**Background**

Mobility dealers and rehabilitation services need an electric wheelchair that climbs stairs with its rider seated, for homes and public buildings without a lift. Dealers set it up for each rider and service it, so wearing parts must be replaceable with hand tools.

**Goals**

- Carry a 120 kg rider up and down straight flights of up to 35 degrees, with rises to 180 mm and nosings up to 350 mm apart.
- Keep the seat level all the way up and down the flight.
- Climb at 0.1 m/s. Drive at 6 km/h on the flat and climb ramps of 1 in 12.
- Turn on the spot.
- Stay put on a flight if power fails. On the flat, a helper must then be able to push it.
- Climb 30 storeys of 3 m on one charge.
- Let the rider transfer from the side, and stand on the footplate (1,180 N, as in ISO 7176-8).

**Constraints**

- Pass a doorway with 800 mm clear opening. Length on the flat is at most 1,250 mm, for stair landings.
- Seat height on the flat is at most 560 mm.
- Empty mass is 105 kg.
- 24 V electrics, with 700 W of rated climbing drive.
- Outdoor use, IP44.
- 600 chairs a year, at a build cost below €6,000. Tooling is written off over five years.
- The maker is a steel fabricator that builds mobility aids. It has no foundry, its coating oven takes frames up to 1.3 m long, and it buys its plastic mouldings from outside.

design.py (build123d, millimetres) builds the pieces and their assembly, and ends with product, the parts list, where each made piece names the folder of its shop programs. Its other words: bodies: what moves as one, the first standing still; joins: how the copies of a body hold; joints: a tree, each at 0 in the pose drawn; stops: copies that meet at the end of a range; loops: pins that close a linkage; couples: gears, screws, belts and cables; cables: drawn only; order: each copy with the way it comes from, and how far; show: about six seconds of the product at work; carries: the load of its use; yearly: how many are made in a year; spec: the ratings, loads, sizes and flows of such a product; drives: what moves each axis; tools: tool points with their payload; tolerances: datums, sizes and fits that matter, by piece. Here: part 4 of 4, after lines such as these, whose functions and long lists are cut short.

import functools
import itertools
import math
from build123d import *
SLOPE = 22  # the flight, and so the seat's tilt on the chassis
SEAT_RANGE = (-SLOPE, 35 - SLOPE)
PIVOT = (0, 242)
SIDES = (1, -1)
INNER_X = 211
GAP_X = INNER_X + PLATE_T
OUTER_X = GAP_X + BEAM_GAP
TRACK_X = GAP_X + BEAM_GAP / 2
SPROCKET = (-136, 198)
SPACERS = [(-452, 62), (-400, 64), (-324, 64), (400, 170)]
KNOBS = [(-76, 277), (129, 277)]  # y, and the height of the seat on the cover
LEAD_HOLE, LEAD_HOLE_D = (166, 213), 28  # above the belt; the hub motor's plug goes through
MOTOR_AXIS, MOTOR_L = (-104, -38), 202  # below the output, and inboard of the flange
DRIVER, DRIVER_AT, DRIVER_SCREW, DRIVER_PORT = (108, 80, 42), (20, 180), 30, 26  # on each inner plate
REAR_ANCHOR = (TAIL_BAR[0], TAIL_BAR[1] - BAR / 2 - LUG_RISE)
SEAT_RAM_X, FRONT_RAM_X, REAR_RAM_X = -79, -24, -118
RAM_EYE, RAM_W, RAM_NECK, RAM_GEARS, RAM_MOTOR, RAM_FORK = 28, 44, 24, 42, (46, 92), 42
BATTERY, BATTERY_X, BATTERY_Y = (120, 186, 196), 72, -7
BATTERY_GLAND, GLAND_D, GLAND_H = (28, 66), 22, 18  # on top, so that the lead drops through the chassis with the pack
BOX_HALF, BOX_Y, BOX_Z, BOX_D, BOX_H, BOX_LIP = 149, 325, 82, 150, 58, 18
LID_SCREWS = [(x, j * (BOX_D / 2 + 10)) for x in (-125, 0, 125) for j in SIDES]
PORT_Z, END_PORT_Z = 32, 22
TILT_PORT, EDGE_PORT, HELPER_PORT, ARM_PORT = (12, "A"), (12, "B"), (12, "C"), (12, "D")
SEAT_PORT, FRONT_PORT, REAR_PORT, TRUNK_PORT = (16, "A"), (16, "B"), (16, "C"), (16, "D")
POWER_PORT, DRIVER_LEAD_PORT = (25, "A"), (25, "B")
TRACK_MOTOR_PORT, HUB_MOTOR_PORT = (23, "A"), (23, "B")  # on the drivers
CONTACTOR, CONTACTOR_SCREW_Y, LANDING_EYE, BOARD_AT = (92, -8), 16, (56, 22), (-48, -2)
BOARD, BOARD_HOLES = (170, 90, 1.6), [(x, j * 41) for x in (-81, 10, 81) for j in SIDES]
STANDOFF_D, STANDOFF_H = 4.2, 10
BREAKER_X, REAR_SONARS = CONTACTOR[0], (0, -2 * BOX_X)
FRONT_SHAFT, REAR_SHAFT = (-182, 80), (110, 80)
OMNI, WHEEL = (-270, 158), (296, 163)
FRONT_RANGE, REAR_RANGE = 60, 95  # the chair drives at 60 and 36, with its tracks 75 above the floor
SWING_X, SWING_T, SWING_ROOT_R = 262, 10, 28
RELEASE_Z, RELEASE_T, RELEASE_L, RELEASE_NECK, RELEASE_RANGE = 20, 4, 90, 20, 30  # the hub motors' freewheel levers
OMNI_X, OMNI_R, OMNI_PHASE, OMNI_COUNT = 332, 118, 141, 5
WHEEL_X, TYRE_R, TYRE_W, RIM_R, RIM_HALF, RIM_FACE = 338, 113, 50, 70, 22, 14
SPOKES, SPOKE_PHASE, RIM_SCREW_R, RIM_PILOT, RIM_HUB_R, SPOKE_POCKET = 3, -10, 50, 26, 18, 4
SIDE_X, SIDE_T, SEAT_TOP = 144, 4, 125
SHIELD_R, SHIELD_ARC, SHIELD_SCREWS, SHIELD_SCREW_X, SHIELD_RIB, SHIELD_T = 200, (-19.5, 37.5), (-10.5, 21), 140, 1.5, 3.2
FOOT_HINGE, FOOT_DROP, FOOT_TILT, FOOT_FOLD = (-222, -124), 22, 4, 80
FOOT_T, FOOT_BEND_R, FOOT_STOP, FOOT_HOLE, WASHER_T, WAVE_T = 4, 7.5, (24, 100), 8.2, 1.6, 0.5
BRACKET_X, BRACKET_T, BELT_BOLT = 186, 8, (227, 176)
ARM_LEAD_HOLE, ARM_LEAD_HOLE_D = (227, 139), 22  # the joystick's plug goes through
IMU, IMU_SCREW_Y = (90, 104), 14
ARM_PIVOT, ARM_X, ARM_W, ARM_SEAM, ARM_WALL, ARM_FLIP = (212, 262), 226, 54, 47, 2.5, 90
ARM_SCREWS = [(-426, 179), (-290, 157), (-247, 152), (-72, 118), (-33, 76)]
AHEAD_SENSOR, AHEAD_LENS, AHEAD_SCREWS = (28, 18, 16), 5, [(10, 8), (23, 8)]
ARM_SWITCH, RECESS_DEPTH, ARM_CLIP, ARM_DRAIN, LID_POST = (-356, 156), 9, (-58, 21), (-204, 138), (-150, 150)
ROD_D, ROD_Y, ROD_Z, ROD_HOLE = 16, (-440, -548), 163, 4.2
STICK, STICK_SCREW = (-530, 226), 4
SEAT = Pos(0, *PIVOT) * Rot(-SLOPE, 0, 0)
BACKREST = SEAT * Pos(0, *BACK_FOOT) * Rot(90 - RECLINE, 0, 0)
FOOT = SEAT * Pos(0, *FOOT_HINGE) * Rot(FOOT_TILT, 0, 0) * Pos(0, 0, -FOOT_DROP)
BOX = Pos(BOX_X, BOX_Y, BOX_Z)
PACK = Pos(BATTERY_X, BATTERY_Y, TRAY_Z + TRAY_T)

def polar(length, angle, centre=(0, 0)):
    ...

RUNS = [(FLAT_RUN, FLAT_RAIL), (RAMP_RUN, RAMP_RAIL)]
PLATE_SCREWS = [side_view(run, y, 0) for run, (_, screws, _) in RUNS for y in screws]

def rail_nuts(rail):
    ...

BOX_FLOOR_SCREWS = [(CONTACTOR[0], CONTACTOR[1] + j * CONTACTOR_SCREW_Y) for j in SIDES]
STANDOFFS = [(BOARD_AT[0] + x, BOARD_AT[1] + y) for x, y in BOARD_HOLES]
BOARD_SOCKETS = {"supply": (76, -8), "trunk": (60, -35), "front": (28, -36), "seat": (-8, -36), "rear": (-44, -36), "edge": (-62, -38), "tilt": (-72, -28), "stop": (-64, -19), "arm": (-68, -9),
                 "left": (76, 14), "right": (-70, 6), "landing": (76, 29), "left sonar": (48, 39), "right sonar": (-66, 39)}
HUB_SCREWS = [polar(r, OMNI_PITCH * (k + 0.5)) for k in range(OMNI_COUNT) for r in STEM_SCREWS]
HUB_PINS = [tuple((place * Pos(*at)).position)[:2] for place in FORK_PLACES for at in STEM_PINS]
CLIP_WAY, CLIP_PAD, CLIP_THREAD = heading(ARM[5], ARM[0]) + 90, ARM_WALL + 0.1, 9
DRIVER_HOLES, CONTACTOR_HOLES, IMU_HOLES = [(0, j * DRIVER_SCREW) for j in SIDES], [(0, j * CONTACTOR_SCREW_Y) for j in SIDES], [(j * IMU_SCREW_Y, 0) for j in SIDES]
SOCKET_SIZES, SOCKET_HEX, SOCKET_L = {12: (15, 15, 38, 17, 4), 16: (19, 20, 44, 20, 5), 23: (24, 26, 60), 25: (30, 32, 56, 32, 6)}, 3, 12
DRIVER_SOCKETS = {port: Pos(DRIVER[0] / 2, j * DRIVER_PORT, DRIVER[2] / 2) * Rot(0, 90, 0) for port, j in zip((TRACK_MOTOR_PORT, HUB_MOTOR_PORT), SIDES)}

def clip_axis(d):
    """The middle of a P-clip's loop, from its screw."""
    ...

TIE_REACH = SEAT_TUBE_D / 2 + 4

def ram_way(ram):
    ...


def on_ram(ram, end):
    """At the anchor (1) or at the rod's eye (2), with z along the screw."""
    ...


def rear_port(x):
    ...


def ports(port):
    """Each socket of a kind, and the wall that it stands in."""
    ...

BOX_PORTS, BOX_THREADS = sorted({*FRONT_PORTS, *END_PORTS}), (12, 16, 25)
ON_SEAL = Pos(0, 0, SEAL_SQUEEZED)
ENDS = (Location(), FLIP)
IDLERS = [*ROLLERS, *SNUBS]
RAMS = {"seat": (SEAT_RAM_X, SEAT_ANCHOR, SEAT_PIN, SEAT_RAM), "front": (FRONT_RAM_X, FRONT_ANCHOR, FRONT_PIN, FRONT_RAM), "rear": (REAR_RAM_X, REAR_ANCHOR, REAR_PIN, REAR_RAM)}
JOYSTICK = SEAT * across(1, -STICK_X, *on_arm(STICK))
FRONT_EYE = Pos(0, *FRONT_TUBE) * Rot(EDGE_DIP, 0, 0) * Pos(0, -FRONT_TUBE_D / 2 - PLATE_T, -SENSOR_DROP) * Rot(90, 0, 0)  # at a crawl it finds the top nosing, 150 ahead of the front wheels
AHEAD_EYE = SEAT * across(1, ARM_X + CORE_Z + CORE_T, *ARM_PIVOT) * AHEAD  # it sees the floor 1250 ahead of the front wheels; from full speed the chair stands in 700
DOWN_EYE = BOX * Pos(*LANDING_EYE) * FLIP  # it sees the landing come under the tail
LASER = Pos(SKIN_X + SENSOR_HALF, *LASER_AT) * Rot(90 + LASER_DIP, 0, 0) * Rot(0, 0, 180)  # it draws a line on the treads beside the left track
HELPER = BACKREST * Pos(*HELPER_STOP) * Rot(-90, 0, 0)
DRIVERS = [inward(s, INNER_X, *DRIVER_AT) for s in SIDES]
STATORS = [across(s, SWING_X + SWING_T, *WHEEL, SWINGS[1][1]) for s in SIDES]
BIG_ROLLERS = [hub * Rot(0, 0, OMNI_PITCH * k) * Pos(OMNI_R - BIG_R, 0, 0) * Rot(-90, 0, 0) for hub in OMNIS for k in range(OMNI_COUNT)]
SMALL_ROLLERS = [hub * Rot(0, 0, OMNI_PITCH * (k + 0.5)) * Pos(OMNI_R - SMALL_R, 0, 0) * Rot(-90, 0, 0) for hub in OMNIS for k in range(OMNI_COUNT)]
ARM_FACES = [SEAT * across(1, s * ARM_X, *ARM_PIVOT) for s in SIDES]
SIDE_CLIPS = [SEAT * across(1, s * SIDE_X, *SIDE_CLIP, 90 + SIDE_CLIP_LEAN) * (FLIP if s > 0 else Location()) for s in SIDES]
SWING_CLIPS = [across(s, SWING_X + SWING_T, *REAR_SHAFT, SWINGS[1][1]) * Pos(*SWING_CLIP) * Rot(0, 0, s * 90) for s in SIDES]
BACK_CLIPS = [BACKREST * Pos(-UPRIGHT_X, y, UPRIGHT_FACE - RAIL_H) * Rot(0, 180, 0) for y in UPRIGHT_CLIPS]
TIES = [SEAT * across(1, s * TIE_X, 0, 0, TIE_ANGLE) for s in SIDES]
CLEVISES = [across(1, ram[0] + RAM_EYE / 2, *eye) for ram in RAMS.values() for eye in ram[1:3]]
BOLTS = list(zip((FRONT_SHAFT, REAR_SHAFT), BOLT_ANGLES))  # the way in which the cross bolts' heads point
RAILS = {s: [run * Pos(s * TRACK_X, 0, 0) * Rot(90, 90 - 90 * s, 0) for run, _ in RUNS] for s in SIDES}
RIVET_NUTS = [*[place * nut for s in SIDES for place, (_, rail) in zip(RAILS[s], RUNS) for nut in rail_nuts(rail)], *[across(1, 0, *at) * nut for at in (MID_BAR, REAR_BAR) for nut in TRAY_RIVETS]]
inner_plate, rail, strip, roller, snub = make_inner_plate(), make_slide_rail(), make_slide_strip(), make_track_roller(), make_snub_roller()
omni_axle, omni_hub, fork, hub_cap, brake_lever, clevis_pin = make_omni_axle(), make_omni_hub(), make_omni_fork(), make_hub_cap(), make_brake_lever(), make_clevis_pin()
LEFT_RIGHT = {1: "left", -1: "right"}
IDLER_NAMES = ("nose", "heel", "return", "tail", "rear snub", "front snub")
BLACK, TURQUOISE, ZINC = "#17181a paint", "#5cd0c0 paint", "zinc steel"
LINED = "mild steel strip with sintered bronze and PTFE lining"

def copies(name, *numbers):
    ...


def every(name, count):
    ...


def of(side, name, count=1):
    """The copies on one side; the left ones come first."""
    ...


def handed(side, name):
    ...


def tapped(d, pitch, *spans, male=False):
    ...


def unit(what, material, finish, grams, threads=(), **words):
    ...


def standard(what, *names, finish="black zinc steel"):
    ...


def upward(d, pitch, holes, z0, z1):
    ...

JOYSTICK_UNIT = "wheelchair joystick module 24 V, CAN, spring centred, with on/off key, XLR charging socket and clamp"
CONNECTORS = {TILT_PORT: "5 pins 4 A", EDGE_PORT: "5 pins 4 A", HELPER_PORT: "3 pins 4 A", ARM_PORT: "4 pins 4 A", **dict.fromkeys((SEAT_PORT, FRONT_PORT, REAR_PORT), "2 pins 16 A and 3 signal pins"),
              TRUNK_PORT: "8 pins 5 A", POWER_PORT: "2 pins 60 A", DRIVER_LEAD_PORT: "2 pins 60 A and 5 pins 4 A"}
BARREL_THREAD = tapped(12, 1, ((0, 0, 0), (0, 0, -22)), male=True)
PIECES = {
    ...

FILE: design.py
    "Sonar": unit("ultrasonic distance sensor M12 x 1, 24 V, output 0-10 V, IP67", "brass", "nickel", 20, BARREL_THREAD),
    "Edge sensor": unit("infrared time-of-flight distance sensor M12 x 1, 24 V, output 0-10 V, IP67", "brass", "nickel", 20, BARREL_THREAD),
    "Look-ahead sensor": unit("miniature time-of-flight distance sensor, class 1, 2.5 m, 24 V, output 0-10 V, IP67", "ABS", "black plastic", 15),
    "Line laser": unit("green line laser M12 x 1, class 1, 24 V 0.5 W, IP67", "brass", "nickel", 20, BARREL_THREAD),
    "Tilt sensor": unit("inertial tilt sensor 24 V, CAN, IP67", "aluminium", BLACK, 35, upward(4, 0.7, IMU_HOLES, 0, 9)),
    "Joystick housing": unit(JOYSTICK_UNIT, "PA6-GF30", "black plastic", 430, tapped(6, 1, ((STICK_SCREW, ROD_Z - STICK[1] - 15, 0), (STICK_SCREW, ROD_Z - STICK[1] - ROD_D / 2, 0)))),
    "Joystick stick": unit(JOYSTICK_UNIT, "PA6", "black plastic", 25),
    "Lap belt": unit("webbing lap belt 44 wide, with buckle and steel anchor plates", "polyester webbing", "black fabric", 260),
    "Cover knob": unit("knurled knob 29 mm with stud M6 x 22", "PA6", "black plastic", 12, tapped(6, 1, ((0, 0, 0), (0, 0, -22)), male=True)),
    "Pin sleeve": unit("rubber end sleeve for 12 mm rod, 50 long", "rubber", "black rubber", 4),
    "Hub cap": unit("snap-on dome cap for a 44 mm hub, polyethylene", "polyethylene", "black plastic", 5),
    "Beam grommet": unit("split push-in rubber grommet, bore 14, for a 28 mm hole in a 3 mm panel", "rubber", "black rubber", 4.5, flexible=True),
    "Bracket grommet": unit("split push-in rubber grommet, bore 9, for a 22 mm hole in an 8 mm panel", "rubber", "black rubber", 5, flexible=True),
    **{name: unit(f"nylon P-clip {d} mm, 10 wide, M4, black", "PA6", "black plastic", grams, flexible=True) for name, d, grams in (("Narrow lead clip", 4, 0.55), ("Lead clip", 8, 0.75), ("Wide lead clip", 12, 0.95))},
    "Cable tie": unit("cable tie 4.8 x 200, nylon, 220 N", "PA6", "black plastic", 1, flexible=True),
    **{f"Socket M{d} {coding}": unit(f"keyed round panel socket M{d}, coding {coding}, {pins}, IP67, with O-ring and flying leads", "PA6", "black plastic", d, tapped(d, 1, *[((0, 0, a), (0, 0, b)) for a, b in ((0, -SOCKET_L), (SOCKET_HEX, SOCKET_L))], male=True)) for (d, coding), pins in CONNECTORS.items()},
    **{f"Plug M{d} {coding}": unit(f"keyed round cable plug M{d}, coding {coding}, {pins}, IP67, with cord grip", "PA6", "black plastic", 1.5 * d, upward(d, 1, [(0, 0)], SOCKET_HEX, SOCKET_L + 0.6)) for (d, coding), pins in CONNECTORS.items()},
    **{f"Socket nut M{d}": unit(f"nylon locknut M{d} x 1", "PA6", "black plastic", round(d / 12, 1), upward(d, 1, [(0, 0)], 0, SOCKET_SIZES[d][-1])) for d in BOX_THREADS},
    "Lid gasket": unit("self-adhesive closed-cell EPDM foam tape 10 x 6, 0.9 m", "foam", "black foam", 7),
    "Panel seal": unit("flat sealing ring 12 x 17 x 1.5, EPDM", "rubber", "black rubber", 0.2),
    "Shim ring": unit("shim ring 10 x 16 x 1, steel, DIN 988", "steel", "steel", 1),
    "Seat shim": unit("shim ring 20 x 28 x 1, steel, DIN 988", "steel", "steel", 2.4),
    "Joystick screw": unit("dog point set screw ISO 4028 M6 x 10", "steel", "blackened steel", 1.4, tapped(6, 1, ((0, 0, 0), (0, 0, -7)), male=True)),
    "Small pin": unit("hardened stainless dowel pin 6 m6 x 70, ISO 8734 C1", "stainless steel 420", "steel", 15.5),
    "Large pin": unit("hardened stainless dowel pin 8 m6 x 40, ISO 8734 C1", "stainless steel 420", "steel", 15.5),
    "Fork pin": unit("slotted spring pin ISO 8752 4 x 24, heavy duty, stainless", "stainless spring steel 301", "steel", 1.5),
    "Large bush": unit("flanged plain bush 8 x 10 x 10, flange 15, plastic", "filled pa6 with solid lubricant", "dark grey plastic", 0.55),
    "Small bush": unit("flanged plain bush 6 x 8 x 10, flange 12, plastic", "filled pa6 with solid lubricant", "dark grey plastic", 0.4),
    "Swing bush": unit("flanged composite bush 30 x 34 x 16, flange 42", LINED, "steel", 32),
    **{name: unit("flanged composite bush 20 x 23 x 21.5, flange 30", LINED, "steel", 20) for name in ("Seat bush", "Arm bush")},
    "Sprocket key": unit("parallel key DIN6885 A 6 x 6 x 25, steel C45", "steel C45", "steel", 7),
    "Arm circlip": unit("shaft circlip DIN 471 20 x 1.2, groove 19 x 1.3", "spring steel", "blackened steel", 1.3),
    "Footplate pivot": unit("shoulder screw 8 x 20, M6, ISO 7379, 12.9", "alloy steel 42CrMo4", "blackened steel", 15.1, tapped(6, 1, ((0, 0, 0), (0, 0, -11)), male=True)),
    "Cross bolt": unit("shoulder screw 12 x 40, M10, ISO 7379, 12.9", "alloy steel 42CrMo4", "blackened steel", 57.9, tapped(10, 1.5, ((0, 0, 0), (0, 0, -16)), male=True)),
    "Clevis pin": unit("clevis pin 12 x 32, hardened, grooved for DIN 6799 10", "steel C45", ZINC, 34),
    "Rivet nut": unit("blind rivet nut M5, reduced head, sheet 0.5-3, steel", ZINC, ZINC, 1.6, upward(5, 0.8, [(0, 0)], -6.4, -11.9)),
    **{name: unit("tube end plug or cap, plug for tube 40 x 20 x 1-2", "polyethylene", "black plastic", 5) for name in ("Tube plug", "Rail plug")},
    "Tee nut": unit("round-base tee nut M6 x 9, ribbed barrel 8, steel", "steel", ZINC, 4, upward(6, 1, [(0, 0)], -7.7, 1.3)),
    **{name: unit("large or penny washer ISO7093 M8, 24 x 2, zinc steel", "steel", "black zinc steel", 6) for name in ("Sprocket washer", "Omni washer", "Shaft washer")},
    **standard("BEARING 6000", "Roller bearing inner ring", "Roller bearing outer ring", finish="steel"),
    **standard("BEARING 6202", "Omni bearing inner ring", "Omni bearing outer ring", finish="steel"),
    **standard("ISO7380 M4x10", "Floor screw", "Sensor screw", "Shield screw"),
    **standard("ISO7380 M4x8", "Clip screw"),
    **standard("ISO7380 M4x10", "Root screw", "Pad screw", finish=ZINC),
    **standard("ISO7380 M5x10", "Lid screw", "Driver screw"),
    **standard("ISO7380 M5x12", "Rim screw"),
    **standard("ISO7380 M5x16", "Rail screw", "Tray screw"),
    **standard("ISO7380 M5x25", "Fork screw"),
    **standard("ISO7380 M6x12", "Inner axle screw", "Outer axle screw", "Battery screw"),
    **standard("ISO7380 M6x20", "Tension screw"),
    **standard("ISO7380 M6x16", "Back bolt", "Cushion bolt"),
    **standard("ISO7380 M8x16", "Gearmotor screw with thread lock", "Sprocket screw with thread lock", "Omni screw with thread lock", "Shaft screw", "Belt screw"),
    **standard("ISO10642 M5x20", "Strip screw"),
    **standard("ISO10642 M6x20", "Hub motor screw"),
    **standard("ISO4762 M3x6", "Board screw"),
    **standard("ISO4762 M8x16", "Footplate stop"),
    **standard("ISO4762 M3x20", "Tip screw"),
    **standard("ISO7040 M10", "Cross nut", finish=ZINC),
    **standard("ISO7040 M8", "Stop nut", finish=ZINC),
    **standard("ISO7040 M6", "Pivot nut", finish=ZINC),
    **standard("ISO7089 M6", "Pivot washer"),
    **standard("ISO7089 M8", "Thrust washer"),
    **standard("ISO7089 M10", "Nut washer"),
    **standard("ISO7089 M12", "Head washer"),
    **standard("NYLON M8", "Friction washer", finish="black plastic"),
    **standard("NYLON M4", "Sealing washer", finish="black plastic"),
    **standard("DIN137 M8", "Wave washer"),
    **standard("ISO4035 M12x1", "Panel nut", finish=ZINC),
    **standard("TAPPING 3.5x22", "Shell screw"),
    **standard("TAPPING 4.2x9.5", "Upright screw"),
    **standard("CLINCH M6", "Clinch nut", finish=ZINC),
    **standard("STANDOFF M3x10", "Standoff", finish=ZINC),
    **standard("STANDOFF M5x6", "Lid post", finish=ZINC),
    **standard("DIN6799 10", "Clevis clip"),
}

IDLER_COPIES = {s: of(s, "Track roller", 4) + of(s, "Snub roller", 2) for s in SIDES}
CROSS_MEMBERS = ["Front tube-1", "Cross bar-1", "Cross bar-2", "Tail bar-1"]  # welded in a fixture, with mandrels through the plates' three pivot bores
FLAT_NUTS, RAMP_NUTS = (len(rail_nuts(rail)) for _, rail in RUNS)
TRAY_NUTS, LID_POSTS = every("Rivet nut", len(RIVET_NUTS))[2 * (FLAT_NUTS + RAMP_NUTS):], every("Lid post", len(LID_SCREWS))
SEAT_FRAME = ["Seat tube-1", "Seat bar-1", "Leg bar-1", "Rear seat bar-1"]


def pair(name, k):
    """The two copies at the ends of the k-th wheel or hub."""
    return copies(name, 2 * k + 1, 2 * k + 2)


def idler_number(side, k):
    return k + len(IDLERS) * (side < 0)


def arm_copies(side):
    common = [*of(side, "Arm hub"), *of(side, "Arm bush", 2), *of(side, "Arm core"), handed(side, "arm shell"), handed(side, "arm lid"), *of(side, "Shell screw", len(ARM_SCREWS)), *of(side, "Root screw")]
    return common + (["Stop button-2", "Ring nut-2", "Look-ahead sensor-1", *every("Tip screw", 2)] if side > 0 else ["Mode switch-1", "Joystick rod-1", "Joystick housing-1", "Joystick screw-1"])


def swing_copies(k):
    return [f"Torque tube-{k + 1}", *[c for name in ("Stub shaft", "Cross bolt", "Head washer", "Nut washer", "Cross nut") for c in pair(name, k)], f"Clevis pin-{4 + 2 * k}", f"Clevis clip-{4 + 2 * k}"]


def ram_copies(name):
    return [f"{name.title()} actuator {part}-1" for part in ("housing", "rod")]


def rail_rivets(side):
    """Those of the flat rail, and those of the ramp."""
    nuts = of(side, "Rivet nut", FLAT_NUTS + RAMP_NUTS)
    return nuts[:FLAT_NUTS], nuts[FLAT_NUTS:]


BODIES = {
    "chassis": every("Inner plate", 2),
    "seat": [*SEAT_FRAME, "Seat lug-1", "Back bar-1", "Shield-1", "Tilt sensor-1", "Seat board-1", "Seat cushion-1", "Seat cover-1", "Back shell-1", "Back board-1", "Back pad-1", "Back cover-1", "Lap belt-1", "Clevis pin-2", "Clevis clip-2", "Stop plate-1", "Stop button-1", "Ring nut-1", *every("Tee nut", 8),
             "Lead clip-3", "Wide lead clip-1", *copies("Clip screw", 3, 4), *[c for name in ("Narrow lead clip", "Upright screw", "Cable tie") for c in every(name, 2)],
             *[c for name in ("Seat bush", "Seat side", "Back bracket", "Bracket grommet", "Back upright", "Tube plug", "Sensor screw", "Belt boss", "Belt screw", "Footplate pivot", "Thrust washer", "Wave washer", "Pivot washer", "Pivot nut", "Arm pin", "Arm circlip") for c in every(name, 2)],
             *[c for name in ("Shield tab", "Shield screw", "Friction washer", "Cushion bolt", "Back bolt") for c in every(name, 4)]],
    "footplate": ["Footplate-1", *every("Pivot boss", 2), *every("Footplate stop", 2), *every("Stop nut", 2)],
    "joystick": ["Joystick stick-1"],
    "front swing": [*swing_copies(0), "Front crank-1", *[c for name in ("Front swing arm", "Omni axle", "Omni washer", "Omni screw with thread lock") for c in every(name, 2)], *every("Omni bearing inner ring", 4)],
    "rear swing": [*swing_copies(1), "Lift crank-1", *[c for name in ("Rear swing arm", "Hub motor stator", "Lead clip", "Clip screw") for c in every(name, 2)], *every("Hub motor screw", 8)],
    **{f"{name} actuator {part}": [copy] for name in RAMS for part, copy in zip(("housing", "rod"), ram_copies(name))},
    **{f"{hand} armrest": arm_copies(s) for s, hand in LEFT_RIGHT.items()},
    **{f"{hand} brake lever": of(s, "Brake lever") for s, hand in LEFT_RIGHT.items()},
    **{f"{hand} sprocket": [handed(s, "gearmotor shaft"), *[c for name in ("Sprocket", "Sprocket key", "Sprocket washer", "Sprocket screw with thread lock") for c in of(s, name)]] for s, hand in LEFT_RIGHT.items()},
    **{f"{hand} {name} roller": [IDLER_COPIES[s][k], *pair("Roller bearing outer ring", idler_number(s, k))] for s, hand in LEFT_RIGHT.items() for k, name in enumerate(IDLER_NAMES)},
    **{f"{hand} wheel": [*of(s, "Hub motor rotor"), *of(s, "Rim"), *of(s, "Tyre"), *of(s, "Rim screw", SPOKES)] for s, hand in LEFT_RIGHT.items()},
    **{f"{hand} omni wheel": [c for name, count in (("Omni hub", 1), ("Hub cap", 1), ("Omni bearing outer ring", 2), ("Omni fork", OMNI_COUNT), ("Fork pin", len(HUB_PINS)), ("Fork screw", len(HUB_SCREWS)), ("Large pin", OMNI_COUNT), ("Small pin", OMNI_COUNT)) for c in of(s, name, count)] for s, hand in LEFT_RIGHT.items()},
    **{f"{size.lower()} roller {k}": [f"{size} core-{k}", f"{size} tread-{k}", *pair(f"{size} bush", k - 1)] for size in ("Large", "Small") for k in range(1, 2 * OMNI_COUNT + 1)},
}


def joined(how, one, *others):
    return [[one, other, how] for other in others]


def side_joins(s):
    (plate,), (side,), (bracket,), (core,), (hub,) = (of(s, name) for name in ("Inner plate", "Seat side", "Back bracket", "Arm core", "Arm hub"))
    stubs = every("Stub shaft", 4)[s < 0::2]
    return [
        *joined("weld", plate, *CROSS_MEMBERS, *of(s, "Slide rail"), *of(s, "Ramp rail"), of(s, "Cam stop", 2)[0]),
        *joined("weld", handed(s, "outer plate"), of(s, "Cam stop", 2)[1]),
        *joined("weld", *of(s, "Front swing arm"), stubs[0], *of(s, "Omni axle")),
        *joined("weld", *of(s, "Rear swing arm"), stubs[1]),
        *joined("weld", side, *SEAT_FRAME, *of(s, "Shield tab", 2)),  # round the rear bar, fillets of 4 on both sides, carried up to its top
        *joined("weld", bracket, "Rear seat bar-1", "Back bar-1", *of(s, "Arm pin")),
        *joined("weld", "Back bar-1", *of(s, "Back upright")),
        *joined("weld", core, hub),
        *joined("press", handed(s, "outer plate"), *of(s, "Clinch nut", len(KNOBS))),
        *[j for k, (name, nuts) in enumerate(zip(("Slide rail", "Ramp rail"), rail_rivets(s))) for j in (  # rivet nuts are set with a tool, which upsets them behind the wall
            *joined("crimp", *of(s, name), *nuts), *joined("press", *of(s, name), *of(s, "Rail plug", 4)[2 * k:][:2]))],
        *joined("press", *of(s, "Back upright"), *of(s, "Tube plug")),
        *joined("snap", plate, of(s, "Beam grommet", 2)[0]),
        *joined("snap", handed(s, "outer plate"), of(s, "Beam grommet", 2)[1]),
        *joined("snap", bracket, *of(s, "Bracket grommet")),
        *joined("press", *of(s, "Nose pin"), *of(s, "Pin sleeve")),
        *[j for k, roller in enumerate(IDLER_COPIES[s]) for j in joined("press", roller, *pair("Roller bearing outer ring", idler_number(s, k)))],
        *joined("press", *of(s, "Omni hub"), *of(s, "Omni bearing outer ring", 2), *of(s, "Fork pin", len(HUB_PINS))),
        *joined("snap", *of(s, "Omni hub"), *of(s, "Hub cap")),
        *[[of(s, "Omni fork", OMNI_COUNT)[k // 2], pin, "press"] for k, pin in enumerate(of(s, "Fork pin", len(HUB_PINS)))],
        *[[fork, pin, "press"] for fork, pin in zip(of(s, "Omni fork", OMNI_COUNT), of(s, "Small pin", OMNI_COUNT))],
        *joined("press", "Seat tube-1", *of(s, "Seat bush")),
        *joined("press", hub, *of(s, "Arm bush", 2)),
        *joined("snap", *of(s, "Arm pin"), *of(s, "Arm circlip")),  # opened with pliers, and let into its groove
        *joined("snap", *of(s, "Rim"), *of(s, "Tyre")),  # stretched over the lip, and tight on the seat
    ]


JOINS = [  # the welds are MIG fillets; screws in tapped metal take medium thread lock
    *side_joins(1), *side_joins(-1),
    *joined("weld", "Front tube-1", "Sensor pad-1"),
    *joined("weld", "Footplate-1", *every("Pivot boss", 2)),  # on one rod through both ears
    *joined("tie", "Seat tube-1", *every("Cable tie", 2)),
    *joined("weld", "Left outer plate-1", "Sensor plate-2"),
    *joined("weld", "Back upright-2", "Stop plate-1"),
    *joined("weld", "Torque tube-1", "Front crank-1"),
    *joined("weld", "Torque tube-2", "Lift crank-1"),
    *[[bar, f"Anchor lug-{k}", "weld"] for k, bar in enumerate(CROSS_MEMBERS[1:], 1)],
    *joined("weld", "Inner plate-1", "Control box-1", "Box rim-1"),
    *joined("weld", "Box end-1", "Control box-1", "Box rim-1", "Tail bar-1"),
    *joined("weld", "Seat bar-1", "Seat lug-1"),
    *joined("weld", "Arm core-2", "Joystick rod-1"),
    *joined("press", "Control box-1", *every("Standoff", len(STANDOFFS))),
    *joined("weld", "Control box-1", "Box rim-1"),
    *joined("press", "Box rim-1", *LID_POSTS),
    *joined("glue", "Box rim-1", "Lid gasket-1"),
    *joined("snap", "Right arm shell-1", "Mode switch-1"),
    *[j for k in range(4) for j in joined("press", f"Pivot housing-{k + 1}", *pair("Swing bush", k))],
    *[[f"Clevis pin-{k}", f"Clevis clip-{k}", "snap"] for k in range(1, len(CLEVISES) + 1)],
    *[[f"{size} tread-{k}", f"{size} core-{k}", "overmould"] for size in ("Large", "Small") for k in range(1, 2 * OMNI_COUNT + 1)],  # the cores are blasted and primed, and the rubber bonds as it cures
    *[j for size in ("Large", "Small") for k in range(2 * OMNI_COUNT) for j in joined("press", f"{size} core-{k + 1}", *pair(f"{size} bush", k))],
    *joined("press", "Seat board-1", *copies("Tee nut", 1, 2, 3, 4)),
    *joined("press", "Back board-1", *copies("Tee nut", 5, 6, 7, 8)),
    *joined("glue", "Seat cushion-1", "Seat board-1", "Seat cover-1"),
    *joined("glue", "Back pad-1", "Back board-1", "Back cover-1"),
    *[["Cross bar-1", nut, "crimp"] for nut in TRAY_NUTS[:2]],
    *[["Cross bar-2", nut, "crimp"] for nut in TRAY_NUTS[2:]],
]


def xyz(v):
    return [round(k, 4) for k in v]


def point(frame, *at):
    return xyz((frame * Pos(*at)).position)


def way(frame, *along):
    return xyz((frame * Pos(*along)).position - frame.position)


def hinge(name, on, moves, at, axis=(1, 0, 0), **words):
    return {"name": name, "type": "hinge", "on": on, "moves": moves, "at": xyz(at), "axis": xyz(axis), **words}


BACKWARD = (-1, 0, 0)
JOINTS = [
    hinge("seat tilt", "chassis", "seat", (0, *PIVOT), BACKWARD, range=list(SEAT_RANGE)),
    hinge("rear lift", "chassis", "rear swing", (0, *REAR_SHAFT), BACKWARD, range=[0, REAR_RANGE]),
    hinge("front lift", "chassis", "front swing", (0, *FRONT_SHAFT), range=[0, FRONT_RANGE]),
    hinge("footplate", "seat", "footplate", point(SEAT, 0, *FOOT_HINGE), BACKWARD, range=[0, FOOT_FOLD], holds_by=["Friction washer-1", "Footplate-1"]),  # the pivot nuts set the friction
    {"name": "joystick", "type": "ball", "on": "right armrest", "moves": "joystick", "at": xyz(JOYSTICK.position), "axis": way(SEAT, 0, 0, 1), "range": [-18, 18],
     "holds_by": ["Joystick housing-1", "Joystick stick-1"]},
    *[j for name, (x, anchor, pin, (closed, stroke)) in RAMS.items() for j in (
        hinge(f"{name} actuator eye", "chassis", f"{name} actuator housing", (x, *anchor)),
        {"name": f"{name} actuator stroke", "type": "slide", "on": f"{name} actuator housing", "moves": f"{name} actuator rod", "at": xyz((x, *pin)), "axis": xyz(ram_way(RAMS[name])),
         "range": xyz(closed + run - math.dist(anchor, pin) for run in (0, stroke))})],
    *[j for s, hand in LEFT_RIGHT.items() for j in (
        hinge(f"{hand} track", "chassis", f"{hand} sprocket", (s * TRACK_X, *SPROCKET)),
        *[hinge(f"{hand} {name} roller", "chassis", f"{hand} {name} roller", (s * TRACK_X, *at)) for name, at in zip(IDLER_NAMES, IDLERS)],
        hinge(f"{hand} wheel", "rear swing", f"{hand} wheel", (s * WHEEL_X, *WHEEL)),
        hinge(f"{hand} omni wheel", "front swing", f"{hand} omni wheel", (s * OMNI_X, *OMNI)),
        hinge(f"{hand} brake lever", "rear swing", f"{hand} brake lever", (s * (SWING_X + SWING_T + RELEASE_Z), *WHEEL), (s, 0, 0), range=[0, RELEASE_RANGE], holds_by=[*of(s, "Hub motor stator"), *of(s, "Brake lever")]),
        hinge(f"{hand} armrest", "seat", f"{hand} armrest", point(SEAT, s * ARM_X, *ARM_PIVOT), BACKWARD, range=[0, ARM_FLIP], holds_by="hand"))],  # an armrest goes over centre, and its weight keeps it on either stop
    *[hinge(f"{size} roller {k + 1}", f"{LEFT_RIGHT[SIDES[k // OMNI_COUNT]]} omni wheel", f"{size} roller {k + 1}", place.position, way(place, 0, 0, 1))
      for size, places in (("large", BIG_ROLLERS), ("small", SMALL_ROLLERS)) for k, place in enumerate(places)],
]

ABOVE, BELOW, FRONT, REAR = (0, 0, 1), (0, 0, -1), (0, -1, 0), (0, 1, 0)


def put(what, origin=None, travel=0, **words):
    return {"put": [what] if isinstance(what, str) else what, **({"from": xyz(origin), "travel": travel} if origin else {}), **words}


def led(what, *moves):
    """Put in along several straight moves, counted from its place outward."""
    return put(what, path=[xyz(move) for move in moves])


def group(name, *steps):
    return {"group": name, "steps": list(steps)}


def bearing(kind, number):
    return [f"{kind} bearing {ring} ring-{number}" for ring in ("inner", "outer")]


def beam_steps(s):
    out, back, hand = (s, 0, 0), (-s, 0, 0), LEFT_RIGHT[s]
    inner, outer = zip(*[(f"Swing bush-{n}", f"Swing bush-{n + 1}") for n in (2 - s, 6 - s)])
    cams, stops, screws, grommets = (of(s, name, 2) for name in ("Tension cam", "Cam stop", "Tension screw", "Beam grommet"))
    screw_sets, plugs, steps = iter(of(s, "Strip screw", sum(len(rail[2]) for _, rail in RUNS))), iter(of(s, "Rail plug", 4)), []
    for (run, (_, side, below)), nuts, strip, place in zip(RUNS, rail_rivets(s), ("Slide strip", "Ramp strip"), RAILS[s]):
        under = way(run, *BELOW)
        steps += [put(nuts[:len(side)], out, 15), put(nuts[len(side):], under, 15), *[put(next(plugs), way(place * end, *ABOVE), 15) for end in ENDS],
                  put(of(s, strip), under, 30), put([next(screw_sets) for _ in below], under, 30)]
    steps += [
        put(grommets[0], back, 20),
        led([handed(s, "gearmotor"), handed(s, "gearmotor shaft")], (-s * 50, 0, 0), (0, 0, 300)),
        put(of(s, "Gearmotor screw with thread lock", 3), out, 60), put(of(s, "Sprocket key"), REAR, 15),
        *[put(of(s, name), out, 60) for name in ("Sprocket", "Sprocket washer", "Sprocket screw with thread lock")],
    ]
    snub_steps, axle_screws = [], of(s, "Inner axle screw", 5 + len(SPACERS))
    snub_screws = axle_screws[3:5]
    for k, (name, roller) in enumerate(zip(IDLER_NAMES, IDLER_COPIES[s])):
        n = idler_number(s, k)
        (snub_steps if "snub" in name else steps).extend([
            group(f"{hand} {name} roller", put(roller), put(bearing("Roller", 2 * n + 2), back, 20), put(f"Roller axle-{n + 1}", out, 50), put(bearing("Roller", 2 * n + 1), out, 20),
                  put(f"Shim ring-{2 * n + 1}", out, 10), put(f"Shim ring-{2 * n + 2}", back, 10)), put(f"@{hand} {name} roller", out, 60)])
    return steps + [
        put(of(s, "Spacer", len(SPACERS)) + every("Pivot housing", 4)[s < 0::2], out, 60),
        *[put(copy, back, 20) for copy in (*axle_screws, *inner, cams[0]) if copy not in snub_screws], put(list(outer), out, 25), put(screws[0], back, 25), put(of(s, "Nose pin"), back, 50), put(of(s, "Pin sleeve"), back, 55),
        put(of(s, "Track belt"), in_place="wound"),  # endless: it is laid over the flanges from the side, with the cams slack and the snub rollers out
        *snub_steps, put(snub_screws, back, 20),
        group(f"{hand} outer plate", put(handed(s, "outer plate")), put(stops[1], out, 20), *[put("Sensor plate-2", out, 20)] * (s > 0), put(of(s, "Clinch nut", len(KNOBS)), BELOW, 10)), put(f"@{hand} outer plate", out, 60),
        put(of(s, "Outer axle screw", 6 + len(SPACERS)) + of(s, "Rail screw", len(PLATE_SCREWS)) + [grommets[1]], out, 25), put(cams[1], out, 20), put(screws[1], out, 25),
        put(of(s, "Motor driver"), ABOVE, 200), put(of(s, "Driver screw", 2), out, 60),
    ]


def swing_steps(k, name, arm, crank, *way_in):
    """The stubs are greased and pushed home on their collars, and both arms laid on one gauge; then the cross holes are reamed through tube and stub together."""
    bolt_way = Vector(0, *polar(1, BOLTS[k][1]))
    steps = [group(f"{name} tube", put(f"Torque tube-{k + 1}"), put(crank, (-1, 0, 0), 200)), led(f"@{name} tube", *way_in)]
    for s, stub in zip(SIDES, pair("Stub shaft", k)):
        label = f"{LEFT_RIGHT[s]} {name} arm"
        steps += [group(label, put(of(s, arm)), put(stub, (-s, 0, 0), 20), *[put(of(s, "Omni axle"), (s, 0, 0), 20)] * (1 - k),
                        *[put(of(s, "Hub motor stator") + of(s, "Hub motor rotor") + of(s, "Brake lever"), (s, 0, 0), 20), put(of(s, "Hub motor screw", 4), (-s, 0, 0), 25)] * k), put("@" + label, (s, 0, 0), 120)]
    bolts = [put(pair("Head washer", k), bolt_way, 30), put(pair("Cross bolt", k), bolt_way, 70 if k else 250)]
    return steps + bolts + [led(pair(name, k), bolt_way * -18, (0, 0, -100)) for name in ("Nut washer", "Cross nut")]


def wheel_steps(s):
    out, back, hand, first = (s, 0, 0), (-s, 0, 0), LEFT_RIGHT[s], OMNI_COUNT * (s < 0)

    def roller(size, n, place):  # the tread is cured onto its core in the mould, not pushed on
        return group(f"{size.lower()} roller {n}", put(f"{size} core-{n}"), put(f"{size} tread-{n}", way(place, 0, 0, 1), 80),
                     *[put(copy, way(place, 0, 0, end), 40) for copy, end in zip(pair(f"{size} bush", n - 1), SIDES)])

    def fork(k, *way_in):
        n, place = first + k + 1, SMALL_ROLLERS[first + k]
        return [group(f"fork {n}", put(f"Omni fork-{n}"), roller("Small", n, place), put(f"@small roller {n}", way(place, 1, 0, 0), 40), put(f"Small pin-{n}", way(place, 0, 0, 1), 80)), put(f"@fork {n}", *way_in)]

    def large(k, end):
        n, place = first + k + 1, BIG_ROLLERS[first + k]
        return [put(f"Large pin-{n}", way(place, 0, 0, end), 50), roller("Large", n, place), put(f"@large roller {n}", way(place, 0, 0, end), 80)]

    def onward(k):
        return [*large(k, 1), *fork(k, way(BIG_ROLLERS[first + k], 0, 0, 1), 80)]

    return [
        group(f"{hand} omni wheel", *fork(0), *onward(1), *onward(2), group(f"{hand} closing arc", *fork(3), *onward(4), *large(0, 1), *large(3, -1)), put(f"@{hand} closing arc", way(BIG_ROLLERS[first + 4], 1, 0, 0), 120),
              put(of(s, "Omni hub"), back, 60), put(of(s, "Fork pin", len(HUB_PINS)), out, 30), put(of(s, "Fork screw", len(HUB_SCREWS)), out, 30), put(bearing("Omni", 2 - s), out, 25), put(bearing("Omni", 3 - s), back, 25)),
        put(f"@{hand} omni wheel", out, 90), put(of(s, "Omni washer"), out, 30), put(of(s, "Omni screw with thread lock"), out, 30), put(of(s, "Hub cap"), out, 30),
        group(f"{hand} wheel", put(of(s, "Rim")), put(of(s, "Tyre"), back, 60)), put(f"@{hand} wheel", out, 70), put(of(s, "Rim screw", SPOKES), out, 20),
    ]


def arm_steps(s):
    """The hub is packed with waterproof grease between its bushes."""
    out, back, hand = (s, 0, 0), (-s, 0, 0), LEFT_RIGHT[s]
    switch = [put("Stop button-2", back, 50), put("Ring nut-2", out, 50)] if s > 0 else [put("Mode switch-1", back, 40)]
    sensor = [put("Look-ahead sensor-1", out, 30), put(every("Tip screw", 2), out, 30)] * (s > 0)
    return [
        group(f"{hand} armrest", put(of(s, "Arm core")), put(of(s, "Arm hub"), back, 30), *[put("Joystick rod-1", way(SEAT, *FRONT), 50)] * (s < 0),
              put(of(s, "Arm bush", 2)[0], out, 25), put(of(s, "Arm bush", 2)[1], back, 35),
              group(f"{hand} shell", put(handed(s, "arm shell")), *switch), put(f"@{hand} shell", back, 110), put(of(s, "Root screw"), way(SEAT, 0, *polar(-1, CLIP_WAY)), 20), *sensor),
        put(f"@{hand} armrest", out, 90), put(of(s, "Arm circlip"), out, 30), put(handed(s, "arm lid"), out, 40), put(of(s, "Shell screw", len(ARM_SCREWS)), back, 50),
    ]


def foot_steps(s):
    out, back, hand = (s, 0, 0), (-s, 0, 0), LEFT_RIGHT[s]
    between, inside = of(s, "Friction washer", 2)
    return [
        put(between, way(FOOT, *FRONT), 60), group(f"{hand} pivot", put(of(s, "Footplate pivot")), *[put(of(s, name), back, 35) for name in ("Wave washer", "Thrust washer")]), led(f"@{hand} pivot", (35 * s, 0, 0), (0, 0, 300)),
        *[led(copy, (-s * run, 0, 0), way(FOOT, 0, -40, 0), (0, 0, 300)) for copy, run in ((inside, 13), (of(s, "Pivot washer"), 11), (of(s, "Pivot nut"), 9))], led(of(s, "Footplate stop"), (25 * s, 0, 0), (0, 0, 300)), put(of(s, "Stop nut"), back, 20),
    ]


def clip_steps(clip, screw, place):
    return [put(copy, way(place, *ABOVE), 20) for copy in (clip, screw)]


def socket_steps(d):
    """Each socket of a thread goes in from outside, and takes its nut from inside."""
    sockets = [(f"Socket M{d} {coding}-{k}", place) for thread, coding in BOX_PORTS if thread == d for k, (place, _) in enumerate(ports((d, coding)), 1)]
    return [step for n, (copy, place) in enumerate(sockets, 1) for step in (
        put(copy, way(place, *ABOVE), 20), led(f"Socket nut M{d}-{n}", way(place, 0, 0, 1 - SOCKET_L), (0, 0, 6), way(place, 0, 0, -14), (0, 0, 200)))]


def pinned(k, travel, *onward):
    return [led(f"Clevis pin-{k}", (travel, 0, 0), *onward), put(f"Clevis clip-{k}", ABOVE, 15)]


def barrel_steps(copy, lock_nut, place):
    return [put(copy, way(place, *ABOVE), 40), put(lock_nut, way(place, *BELOW), 28)]


SEAT_UP, BACK_FRONT = way(SEAT, *ABOVE), way(BACKREST, *ABOVE)
SEAT_DOWN, BACK_REAR = way(SEAT, *BELOW), way(BACKREST, *BELOW)
ORDER = [
    put("Inner plate-1"), put([*CROSS_MEMBERS, "Control box-1"], (-1, 0, 0), 30), put("Box rim-1", ABOVE, 200), put("Box end-1", (-1, 0, 0), 150), put("Inner plate-2", (-1, 0, 0), 30),
    *[put(of(s, "Cam stop", 2)[0], (-s, 0, 0), 20) for s in SIDES],
    *[put(of(s, "Slide rail") + of(s, "Ramp rail"), (s, 0, 0), 50) for s in SIDES],
    *[put(f"Anchor lug-{k}", origin, 100) for k, origin in enumerate((ABOVE, FRONT, BELOW), 1)], put("Sensor pad-1", way(FRONT_EYE, *REAR), 100),
    put(TRAY_NUTS, BELOW, 15), put(LID_POSTS, BELOW, 10), put(every("Standoff", len(STANDOFFS)), BELOW, 20),
    *[step for d in BOX_THREADS for step in socket_steps(d)],
    put(every("Panel seal", 3), REAR, 20), put("Panel seal-4", BELOW, 20), *barrel_steps("Edge sensor-2", "Panel nut-5", DOWN_EYE),
    *[step for k, x in enumerate(REAR_SONARS, 1) for step in barrel_steps(f"Sonar-{k}", f"Panel nut-{k + 1}", rear_port(x))],
    led("Breaker-1", (0, -26, 0), (0, 0, 60)), put("Panel nut-4", REAR, 25),
    *beam_steps(1), *beam_steps(-1), *barrel_steps("Line laser-1", "Panel nut-6", LASER),
    *swing_steps(0, "front", "Front swing arm", "Front crank-1", (0, -19, 0), (0, 0, -200)),
    put("Sensor plate-1", way(FRONT_EYE, *ABOVE), 100), put(every("Pad screw", 2), way(FRONT_EYE, *ABOVE), 20), *barrel_steps("Edge sensor-1", "Panel nut-1", FRONT_EYE),
    *swing_steps(1, "rear", "Rear swing arm", "Lift crank-1", (0, 25, 0), (0, 0, 300)),
    put(ram_copies("seat"), ABOVE, 300), *pinned(1, 46, (0, 0, 300)),
    put(ram_copies("front"), ABOVE, 300), *pinned(3, 46, (0, 0, 300)), *pinned(4, 46, (0, 0, 300)),
    {**led(ram_copies("rear"), (0, -40, 0), (0, 0, 300)), "turn": {"at": [REAR_RAM_X, *REAR_ANCHOR], "axis": list(BACKWARD), "angle": 6}}, *pinned(5, 46, (0, 200, 0)), *pinned(6, 46, (0, 0, 300)),

    *wheel_steps(1), *wheel_steps(-1),
    put(["Contactor-1", "Controller board-1"], ABOVE, 200), *[put(every(name, len(BOX_FLOOR_SCREWS)), BELOW, 20) for name in ("Sealing washer", "Floor screw")], put(every("Board screw", len(STANDOFFS)), ABOVE, 60),
    led("Lid gasket-1", (0, 0, 5), (0, 300, 0)), led("Box lid-1", (0, 0, 3), (0, 300, 0)), put(every("Lid screw", len(LID_SCREWS)), ABOVE, 20),
    # The battery is charged in place; it goes in and out from below, with the chair on a stand and its lead unplugged and standing on it
    group("battery", put("Battery tray-1"), put("Battery-1", ABOVE, 60), put(every("Battery screw", 2), BELOW, 20)), put("@battery", BELOW, 220), put(every("Tray screw", 4), BELOW, 20),
    *[put(f"Plug M{d} {coding}-{k}", way(place, *ABOVE), 15) for d, coding in BOX_PORTS for k, (place, _) in enumerate(ports((d, coding)), 1)],
    *[led(of(s, f"Motor plug {coding}"), (0, 15, 0), (-s * 35, 0, 0), (0, 0, 200)) for _, coding in DRIVER_SOCKETS for s in SIDES],
    *[step for k, place in enumerate(SWING_CLIPS, 1) for step in clip_steps(f"Lead clip-{k}", f"Clip screw-{k}", place)],
    group("seat", put(SEAT_FRAME), *[step for s in SIDES for step in (put(of(s, "Shield tab", 2), (s, 0, 0), 20), put(of(s, "Seat side"), (s, 0, 0), 80))], put("Seat lug-1", way(SEAT, *FRONT), 80),
          put("Back bracket-1", (1, 0, 0), 30), put("Back bar-1", BACK_REAR, 120), put("Back bracket-2", (-1, 0, 0), 30), put(every("Back upright", 2), BACK_REAR, 60), put("Stop plate-1", BACK_REAR, 60), *[put(of(s, "Arm pin"), (-s, 0, 0), 90) for s in SIDES],
          *[put(of(s, name), (s, 0, 0), 30) for s in SIDES for name in ("Seat bush", "Bracket grommet")], *barrel_steps("Stop button-1", "Ring nut-1", HELPER), put("Tilt sensor-1", SEAT_UP, 60), put(every("Sensor screw", 2), (-1, 0, 0), 20),
          *[step for k, place in enumerate(BACK_CLIPS, 1) for step in clip_steps(f"Narrow lead clip-{k}", f"Upright screw-{k}", place)],
          *clip_steps("Lead clip-3", "Clip screw-3", SIDE_CLIPS[0]), *clip_steps("Wide lead clip-1", "Clip screw-4", SIDE_CLIPS[1]), put(every("Cable tie", 2), in_place="tied")),
    put("@seat", ABOVE, 450), put(every("Seat shim", 2), ABOVE, 50), put("Seat shaft-1", (1, 0, 0), 540), *[put(of(s, name), (s, 0, 0), 25) for s in SIDES for name in ("Shaft washer", "Shaft screw")], *pinned(2, 46, Vector(way(SEAT, *FRONT)) * 150),
    put("Shield-1", way(SEAT, *FRONT), 120), *[put(copies("Shield screw", k + 1, k + 3), way(SEAT, 0, *polar(1, 180 - a)), 20) for k, a in enumerate(SHIELD_SCREWS)],
    group("footplate", put("Footplate-1"), *[led(of(s, "Pivot boss"), (-s * 10, 0, 0), way(FOOT, 0, 0, 80)) for s in SIDES]), put("@footplate", way(FOOT, *FRONT), 120), *foot_steps(1), *foot_steps(-1),
    *[put(handed(s, "cover"), ABOVE, 300) for s in SIDES], put(every("Cover knob", 4), ABOVE, 40),
    group("cushion", put("Seat board-1"), put(copies("Tee nut", 1, 2, 3, 4), SEAT_UP, 20), put("Seat cushion-1", SEAT_UP, 40), put("Seat cover-1", SEAT_UP, 70)), put("@cushion", SEAT_UP, 300),
    *[led(pair("Cushion bolt", k), way(SEAT, 0, 0, -50), way(SEAT, 0, run, 0), (0, 350, 60)) for k, run in enumerate((400, 75))],
    put(every("Tube plug", 2), way(BACKREST, *REAR), 20), put("Back shell-1", BACK_FRONT, 200),
    group("back", put("Back board-1"), put(copies("Tee nut", 5, 6, 7, 8), BACK_FRONT, 20), put("Back pad-1", BACK_FRONT, 40), put("Back cover-1", BACK_FRONT, 60)), put("@back", BACK_FRONT, 200), put(every("Back bolt", 4), BACK_REAR, 45),
    put("Lap belt-1", way(SEAT, *FRONT), 120), *[put(of(s, name), (s, 0, 0), 30) for s in SIDES for name in ("Belt boss", "Belt screw")],
    *arm_steps(1), *arm_steps(-1),
    put(["Joystick housing-1", "Joystick stick-1"], way(SEAT, *FRONT), 90), put("Joystick screw-1", SEAT_DOWN, 20),
]


def lead(d, *stations):
    """A cable through stations (body, frame, place[, direction]); without a direction it points from neighbour to neighbour."""
    places = [Vector(point(frame, *at)) for _, frame, at, *_ in stations]
    runs = [(b - a).normalized() for a, b in zip(places, places[1:])]
    ways = [Vector(way(frame, *given[0])) if given else a + b for (_, frame, _, *given), a, b in zip(stations, runs[:1] + runs, runs + runs[-1:])]
    return {"d": d, "finish": "black rubber", "through": [[station[0], xyz(at), xyz(along.normalized())] for station, at, along in zip(stations, places, ways)]}


def on(body, frame, *places):
    return [(body, frame, *(p if isinstance(p[0], tuple) else (p,))) for p in places]


def fixed(*places):
    return on("chassis", Location(), *places)


def boxed(*places):
    return on("chassis", BOX, *places)


def plug_back(place, port):
    """The back of the plug in a socket, as the end of a lead."""
    return on("chassis", place, ((0, 0, SOCKET_HEX + SOCKET_SIZES[port[0]][2]), BELOW))


def plugged(port, k=0):
    return plug_back(ports(port)[k][0], port)


def tail(port, k=0):
    """The back of a socket, as the start of its flying leads."""
    return on("chassis", ports(port)[k][0], ((0, 0, -SOCKET_L), BELOW))


def on_board(name):
    x, y = BOARD_SOCKETS[name]
    return boxed(((BOARD_AT[0] + x, BOARD_AT[1] + y, STANDOFF_H + BOARD[2] + 1), BELOW))


def over_board(name, dx=0, dy=0):
    """Over a socket of the board, and down into it."""
    x, y = BOARD_SOCKETS[name]
    return boxed((BOARD_AT[0] + x + dx, BOARD_AT[1] + y + dy, WIRE_Z)) + on_board(name)


def down_arm(s):
    """From the elbow of an armrest to the seat's tube. Between the arm's root and the back bracket it hangs in a loop of 190, over the tail hood:
    the grommet is 115 from the root with the arm down and 145 with it up. The clip on the seat's side keeps the loop to that length."""
    inside = [(*at, s * LEAD_Z) for at in ((-248, 164), (-148, 139), (-87, 93), (-54, 31), (-29, -2))]
    loop = [(s * 289, 223, 161), (s * 264, 210, 136), *[((s * x, *ARM_LEAD_HOLE), (-s, 0, 0)) for x in (BRACKET_X + BRACKET_T, BRACKET_X)]]
    return [*on(f"{LEFT_RIGHT[s]} armrest", ARM_FACES[s < 0], *inside, ((*polar(36, -75), s * LEAD_Z), (*polar(1, -70), 0))),
            *on("seat", SEAT, *loop, (s * 151, 238, 129), (s * 136, 236, 102), (s * 136, 211, 79)), *clipped("seat", SIDE_CLIPS[s < 0], 10 - 2 * s, -s, s - 1),
            *on("seat", SEAT, (s * 133, 74, 58), (s * 128, 28, 22)), *tied(s)]


def from_hub_motor(s):
    """Along the swing arm, in a loop round its shaft, and through the beam."""
    return [*on("rear swing", STATORS[s < 0], ((-40, 0, 7), BACKWARD)), *clipped("rear swing", SWING_CLIPS[s < 0], 8, s),
            *fixed((s * 287, 91, 86), (s * 282, 66, 136), (s * 281, 99, 185), (s * 279, 152, 207)), *through_beam(s, 2, -1)]


def clipped(body, place, d, along, rise=0):
    x, y, z = clip_axis(d)
    return on(body, place, ((x, y, z + rise), (0, along, 0)))


def tied(s, beside=0):
    """Under a tie on the seat's tube: the thick lead, or a thin one beside it."""
    return on("seat", TIES[s < 0], ((*polar(TIE_REACH - 2 * abs(beside), 17 * beside), 0), (0, 0, -s)))


def through_beam(s, dy, dz):
    y, z = LEAD_HOLE
    return fixed(*[((s * x, y + dy, z + dz), (-s, 0, 0)) for x in (OUTER_X - 4, GAP_X + 6)])


def driver_plug(s, port):
    return plug_back(DRIVERS[s < 0] * DRIVER_SOCKETS[port], port)


LEAD_Z, WIRE_Z, LEFTWARD = 40, 36, (1, 0, 0)
DRIVER_X, DRIVER_REAR = INNER_X - DRIVER[2] / 2, DRIVER_AT[0] + DRIVER[0] / 2
RAM_MOTOR_END = RAM_NECK + RAM_GEARS + RAM_MOTOR[1]
FRONT_TOUCH, REAR_TOUCH = 22, 14  # degrees that bring each pair of wheels down to the floor

# Rails
#   24 V, 60 A: battery (its own fuse), by its lead (2 x 6 mm2) to the contactor's live stud, and from there to the board.
#   24 V electronics, 2 A: fuse and high-side switch on the board. The joystick's on/off key closes the switch and the microcontroller holds it; switched off, nothing draws current.
#   24 V drive rail, 50 A (35 A on the stairs, 70 A for seconds): contactor, breaker, both motor drivers (2 x 4 mm2 each); fused at 20 A on the board, the actuators' bridges.
#     The board precharges it through 47 ohms before the contactor closes, and reads it at every start: a welded contact is found, and the chair stays off.
#   5 V, 1 A and 3.3 V, 0.2 A: converter and regulator on the controller board, for the microcontroller, CAN and the actuators' potentiometers.
#   Charging, 29 V, 4 A: XLR socket in the joystick, trunk, blocking diode and 5 A blade fuse on the board, battery lead; the socket's third pin inhibits driving.
# Loads
#   Track motors (15 A, 35 A peak) and hub motors (10 A, 30 A peak), each with its brake and Hall encoder, and the release levers' switches: the motor driver of that side, one lead a motor.
#   Seat (5 A), front and rear actuator (7 A): one bridge chip each on the board, ramped, which limits the current to 8 A and reports it; each potentiometer gives its joint's angle. One lead each.
#   Joystick, and the mode switch through it: its own lead to the box, with CAN, the on/off key and the charging lines. Tilt sensor: its own lead, on the same bus as the joystick and the motor drivers.
#   Two sonars, two edge sensors and the look-ahead sensor, 0 to 10 V each: dividers and a multiplexer on the board, into the microcontroller's converter. Line laser: the left driver's switched output.
#     The chair goes faster than a crawl only while the look-ahead sensor finds the floor where it should be, so never with the left armrest up.
#   Stop buttons (left armrest, top of the backrest): one lead each, in series on the board, they feed the contactor's coil, the precharge and the drivers' enable inputs; without these all brakes close.
#     The look-ahead sensor's cores run in the left armrest's lead, and leave its sheath at the button.
# Each lead comes ready-made, with one plug; the plugs pass the holes in the brackets and beams before the split grommets go in.
# Without power a helper frees the wheels by their release levers, and winds any actuator with a 6 mm key. The tracks have no freewheel, so that the chair stays where it is on a flight.
CABLES = [
    lead(11, *on("chassis", PACK, ((*BATTERY_GLAND, BATTERY[2] + GLAND_H), ABOVE)), *fixed((102, 76, 266), (109, 114, 271), (117, 145, 235), (127, 147, 140)), *plugged(POWER_PORT)),
    lead(10, *fixed(((DRIVER_X, DRIVER_REAR, DRIVER_AT[1]), REAR), (180, 109, 176), (169, 136, 153), (171, 161, 125)), *plugged(DRIVER_LEAD_PORT)),
    lead(10, *fixed(((-DRIVER_X, DRIVER_REAR, DRIVER_AT[1]), REAR), (-183, 124, 173), (-179, 170, 155), (-189, 236, 118), (-178, 272, 107)), *plugged(DRIVER_LEAD_PORT, 1)),
    lead(8, *fixed(((156, SPROCKET[0] + MOTOR_L, 112), REAR), (136, 115, 118), (142, 160, 129), (173, 166, 146)), *driver_plug(1, TRACK_MOTOR_PORT)),
    lead(8, *fixed(((-156, SPROCKET[0] + MOTOR_L, 112), REAR), (-151, 125, 120), (-154, 176, 157), (-176, 175, 194)), *driver_plug(-1, TRACK_MOTOR_PORT)),
    lead(8, *from_hub_motor(1), *driver_plug(1, HUB_MOTOR_PORT)),
    lead(8, *from_hub_motor(-1), *fixed((-196, 167, 203), (-187, 161, 167)), *driver_plug(-1, HUB_MOTOR_PORT)),
    lead(3, *on("chassis", LASER, ((0, 0, -26), BELOW)), *fixed((277, 58, 199), (280, 145, 217)), *through_beam(1, -1, 4), *fixed((186, 151, 222), (187, 85, 244), ((DRIVER_X, DRIVER_REAR - 10, DRIVER_AT[1] + DRIVER[1] / 2), BELOW))),
    # The seat actuator's lead hangs in a bow, which pays out as the actuator swings forward with the seat
    lead(6, *on("seat actuator housing", on_ram(RAMS["seat"], 1), ((-66, 0, RAM_MOTOR_END - 20), BACKWARD)), *fixed((-78, -6, 180), (-76, 32, 116), (-58, 76, 116), (6, 133, 133)), *plugged(SEAT_PORT)),
    lead(6, *on("front actuator housing", on_ram(RAMS["front"], 1), ((-56, 0, RAM_NECK), BELOW)), *fixed((-13, 117, 114), (38, 158, 122)), *plugged(FRONT_PORT)),
    lead(6, *on("rear actuator housing", on_ram(RAMS["rear"], 1), ((RAM_W / 2, -RAM_MOTOR[0], RAM_NECK + 20), LEFTWARD)), *fixed((-169, 399, 104), (-166, 360, 98)), *plugged(REAR_PORT)),
    lead(4, *on("chassis", FRONT_EYE, ((0, 0, -26), BELOW)), *fixed(((3, -182, 55), REAR), ((4, -110, 53), REAR), ((4, 120, 54), REAR), (-17, 165, 82)), *plugged(EDGE_PORT)),
    lead(8, *on("right armrest", ARM_FACES[1], *[((x, ROD_Z + 2, -LEAD_Z), LEFTWARD) for x in (STICK[0] + 30, -410)], (-329, 169, -LEAD_Z)), *down_arm(-1),
         *fixed((-48, 39, 240), (13, 108, 182), (80, 157, 129)), *plugged(TRUNK_PORT)),
    lead(3, *on("right armrest", ARM_FACES[1], ((*ARM_SWITCH, -RECESS_DEPTH - 18), BELOW), (-365, 157, -LEAD_Z), *[((x, ROD_Z - 5, -LEAD_Z), BACKWARD) for x in (-400, STICK[0] + 30)])),
    lead(8, *on("left armrest", ARM_FACES[0], ((ARM_SWITCH[0] + 8, ARM_SWITCH[1], LEAD_Z - 2), LEFTWARD), (-295, 167, LEAD_Z)), *down_arm(1), *fixed((52, 36, 244), (24, 108, 204), (15, 166, 130)), *plugged(ARM_PORT)),
    lead(4, *on("left armrest", AHEAD_EYE, ((22, -AHEAD_LENS, AHEAD_SENSOR[2] / 2), FRONT)), *on("left armrest", ARM_FACES[0], (-423, 158, LEAD_Z), ((ARM_SWITCH[0] - 8, ARM_SWITCH[1], LEAD_Z - 2), LEFTWARD))),
    lead(4, *on("seat", SEAT, ((7 - SIDE_X, IMU[0] - 21, IMU[1]), FRONT), (-136, 29, 81), (-124, 10, 31)), *tied(-1, 1), *fixed((-56, 29, 255), (-58, 111, 196), (-63, 171, 127)), *plugged(TILT_PORT)),
    lead(4, *on("seat", HELPER, ((0, 0, -32), BELOW)), *[at for place in BACK_CLIPS[::-1] for at in clipped("seat", place, 4, -1)], *on("seat", BACKREST, (-63, 93, -65)),
         *on("seat", SEAT, (-63, 302, 158), (-83, 236, 95), (-124, 184, 78)), *clipped("seat", SIDE_CLIPS[1], 12, 1, 4), *on("seat", SEAT, (-118, 72, 26)), *tied(-1, -1),
         *fixed((-58, 33, 233), (-31, 105, 175), (-16, 168, 125)), *plugged(HELPER_PORT)),
    # In the box
    lead(8, *tail(POWER_PORT), *boxed(((CONTACTOR[0] - 17, CONTACTOR[1] - 25, PORT_Z), REAR))),
    lead(6, *boxed((CONTACTOR[0], CONTACTOR[1] + 25, PORT_Z), (BREAKER_X, BOX_D / 2 - 36, PORT_Z))),
    lead(6, *tail(DRIVER_LEAD_PORT), *boxed((126, -28, PORT_Z), (131, 34, PORT_Z), ((BREAKER_X + 16, 56, PORT_Z), BACKWARD))),
    lead(6, *tail(DRIVER_LEAD_PORT, 1), *boxed((-98, -14, 32), (-56, 36, 46), (30, 56, 44), ((BREAKER_X - 16, 56, PORT_Z + 4), LEFTWARD))),
    lead(6, *boxed(((CONTACTOR[0] - 21, CONTACTOR[1], 38), BACKWARD)), *over_board("supply", 18)),
    *[lead(d, *tail(port), *over_board(name, *aside)) for d, port, name, aside in (
        (3, TILT_PORT, "tilt", (-6, -16)), (3, EDGE_PORT, "edge", (6, -12)), (3, HELPER_PORT, "stop", (22, -24)), (4, ARM_PORT, "arm", (24, -22)),
        (4, SEAT_PORT, "seat", (24, -12)), (4, FRONT_PORT, "front", (16, -12)), (4, TRUNK_PORT, "trunk", (14, -12)), (4, REAR_PORT, "rear", (-20, 22)))],
    lead(3, *tail(DRIVER_LEAD_PORT, 1), *over_board("right", -8, -24)),
    lead(3, *tail(DRIVER_LEAD_PORT), *boxed((84, -42, 49)), *over_board("left", 22, -24)),
    lead(3, *on("chassis", DOWN_EYE * ON_SEAL, ((0, 0, -26), BELOW)), *over_board("landing", 14, -4)),
    *[lead(3, *on("chassis", rear_port(x) * ON_SEAL, ((0, 0, -26), BELOW)), *boxed(*loop), *on_board(name))
      for x, name, loop in zip(REAR_SONARS, ("left sonar", "right sonar"), ([(20, 13, 45), (32, 37, 49)], [(-123, 17, 50), (-105, 14, 41)]))],
]

product = {
    "name": "Stair-climbing electric wheelchair",
    "yearly": 600,
    "pieces": PIECES,
    "bodies": BODIES,
    "joins": JOINS,
    "joints": JOINTS,
    "stops": [
        *[{"joint": f"{hand} armrest", "at": at, "between": [*of(s, "Arm hub"), *of(s, "Back bracket")]} for s, hand in LEFT_RIGHT.items() for at in (0, ARM_FLIP)],
        *[{"joint": f"{hand} brake lever", "at": at, "between": [*of(s, "Brake lever"), *of(s, "Hub motor stator")]} for s, hand in LEFT_RIGHT.items() for at in (0, RELEASE_RANGE)],
        *[{"joint": "footplate", "at": at, "between": ["Footplate stop-1", "Seat side-1"]} for at in (0, FOOT_FOLD)],
    ],
    "loops": [{"between": [f"{name} actuator rod", body], "at": xyz((ram[0], *ram[2])), "axis": [1, 0, 0]} for (name, ram), body in zip(RAMS.items(), ("seat", "front swing", "rear swing"))],
    # The snub rollers run on the back of the belt, which turns them round without being crossed
    "couples": [{"follows": f"{hand} {name} roller", "drive": f"{hand} track", "between": [roller, *of(s, "Sprocket")], "belt": of(s, "Track belt")[0], "crossed": "snub" in name}
                for s, hand in LEFT_RIGHT.items() for name, roller in zip(IDLER_NAMES, IDLER_COPIES[s])],
    "drives": [
        *[{"joint": f"{hand} track", "by": [handed(s, "gearmotor"), handed(s, "gearmotor shaft")], "rated": 70, "peak": 150, "speed": 120, "brake": True} for s, hand in LEFT_RIGHT.items()],
        *[{"joint": f"{hand} wheel", "by": [*of(s, "Hub motor stator"), *of(s, "Hub motor rotor")], "rated": 16, "peak": 50, "speed": 845, "brake": True} for s, hand in LEFT_RIGHT.items()],
        # The actuators are rated at their shortest levers, 37, 57 and 94 mm (the rear one has 70 or more once its tyres touch); their "brake" is the self-locking screw
        {"joint": "front lift", "by": ram_copies("front"), "rated": 220, "peak": 250, "speed": 9, "brake": True},
        {"joint": "rear lift", "by": ram_copies("rear"), "rated": 340, "peak": 390, "speed": 5, "brake": True},
        {"joint": "seat tilt", "by": ram_copies("seat"), "rated": 360, "peak": 430, "speed": 5, "brake": True},
    ],
    "tools": [{"on": "Seat cover-1", "at": point(SEAT, 0, 60, 180), "payload_kg": 120}],
    "carries": [{"on": ["Seat cushion-1"], "newtons": 1200}],
    "tolerances": {"together": [["Stub shaft", "Torque tube"]]},
    "cables": CABLES,
    "order": ORDER,
    "show": [
        {"move": {"joystick.tilt": 15}, "seconds": 0.4},
        {"move": {"left track": 360, "right track": 360}, "seconds": 1.8},
        {"move": {"seat tilt": -SLOPE}, "seconds": 1.2},
        {"move": {"front lift": FRONT_TOUCH, "rear lift": REAR_TOUCH}, "seconds": 0.8},
        {"move": {"left wheel": 360, "right wheel": 360, "left omni wheel": 360, "right omni wheel": 360}, "seconds": 1.4},
        {"move": {"joystick.tilt": 0, "left armrest": ARM_FLIP, "footplate": FOOT_FOLD}, "seconds": 1},
    ],
    "spec": {"grams": 105000, "volts": 24, "watts": 700, "ip": 44, "use": "outdoor",
             "loads": [{"on": "Footplate-1", "newtons": 1180, "way": way(SEAT, *BELOW), "at": point(FOOT, 0, -130, FOOT_T)}]},  # the rider stands on it, as in ISO 7176-8
}
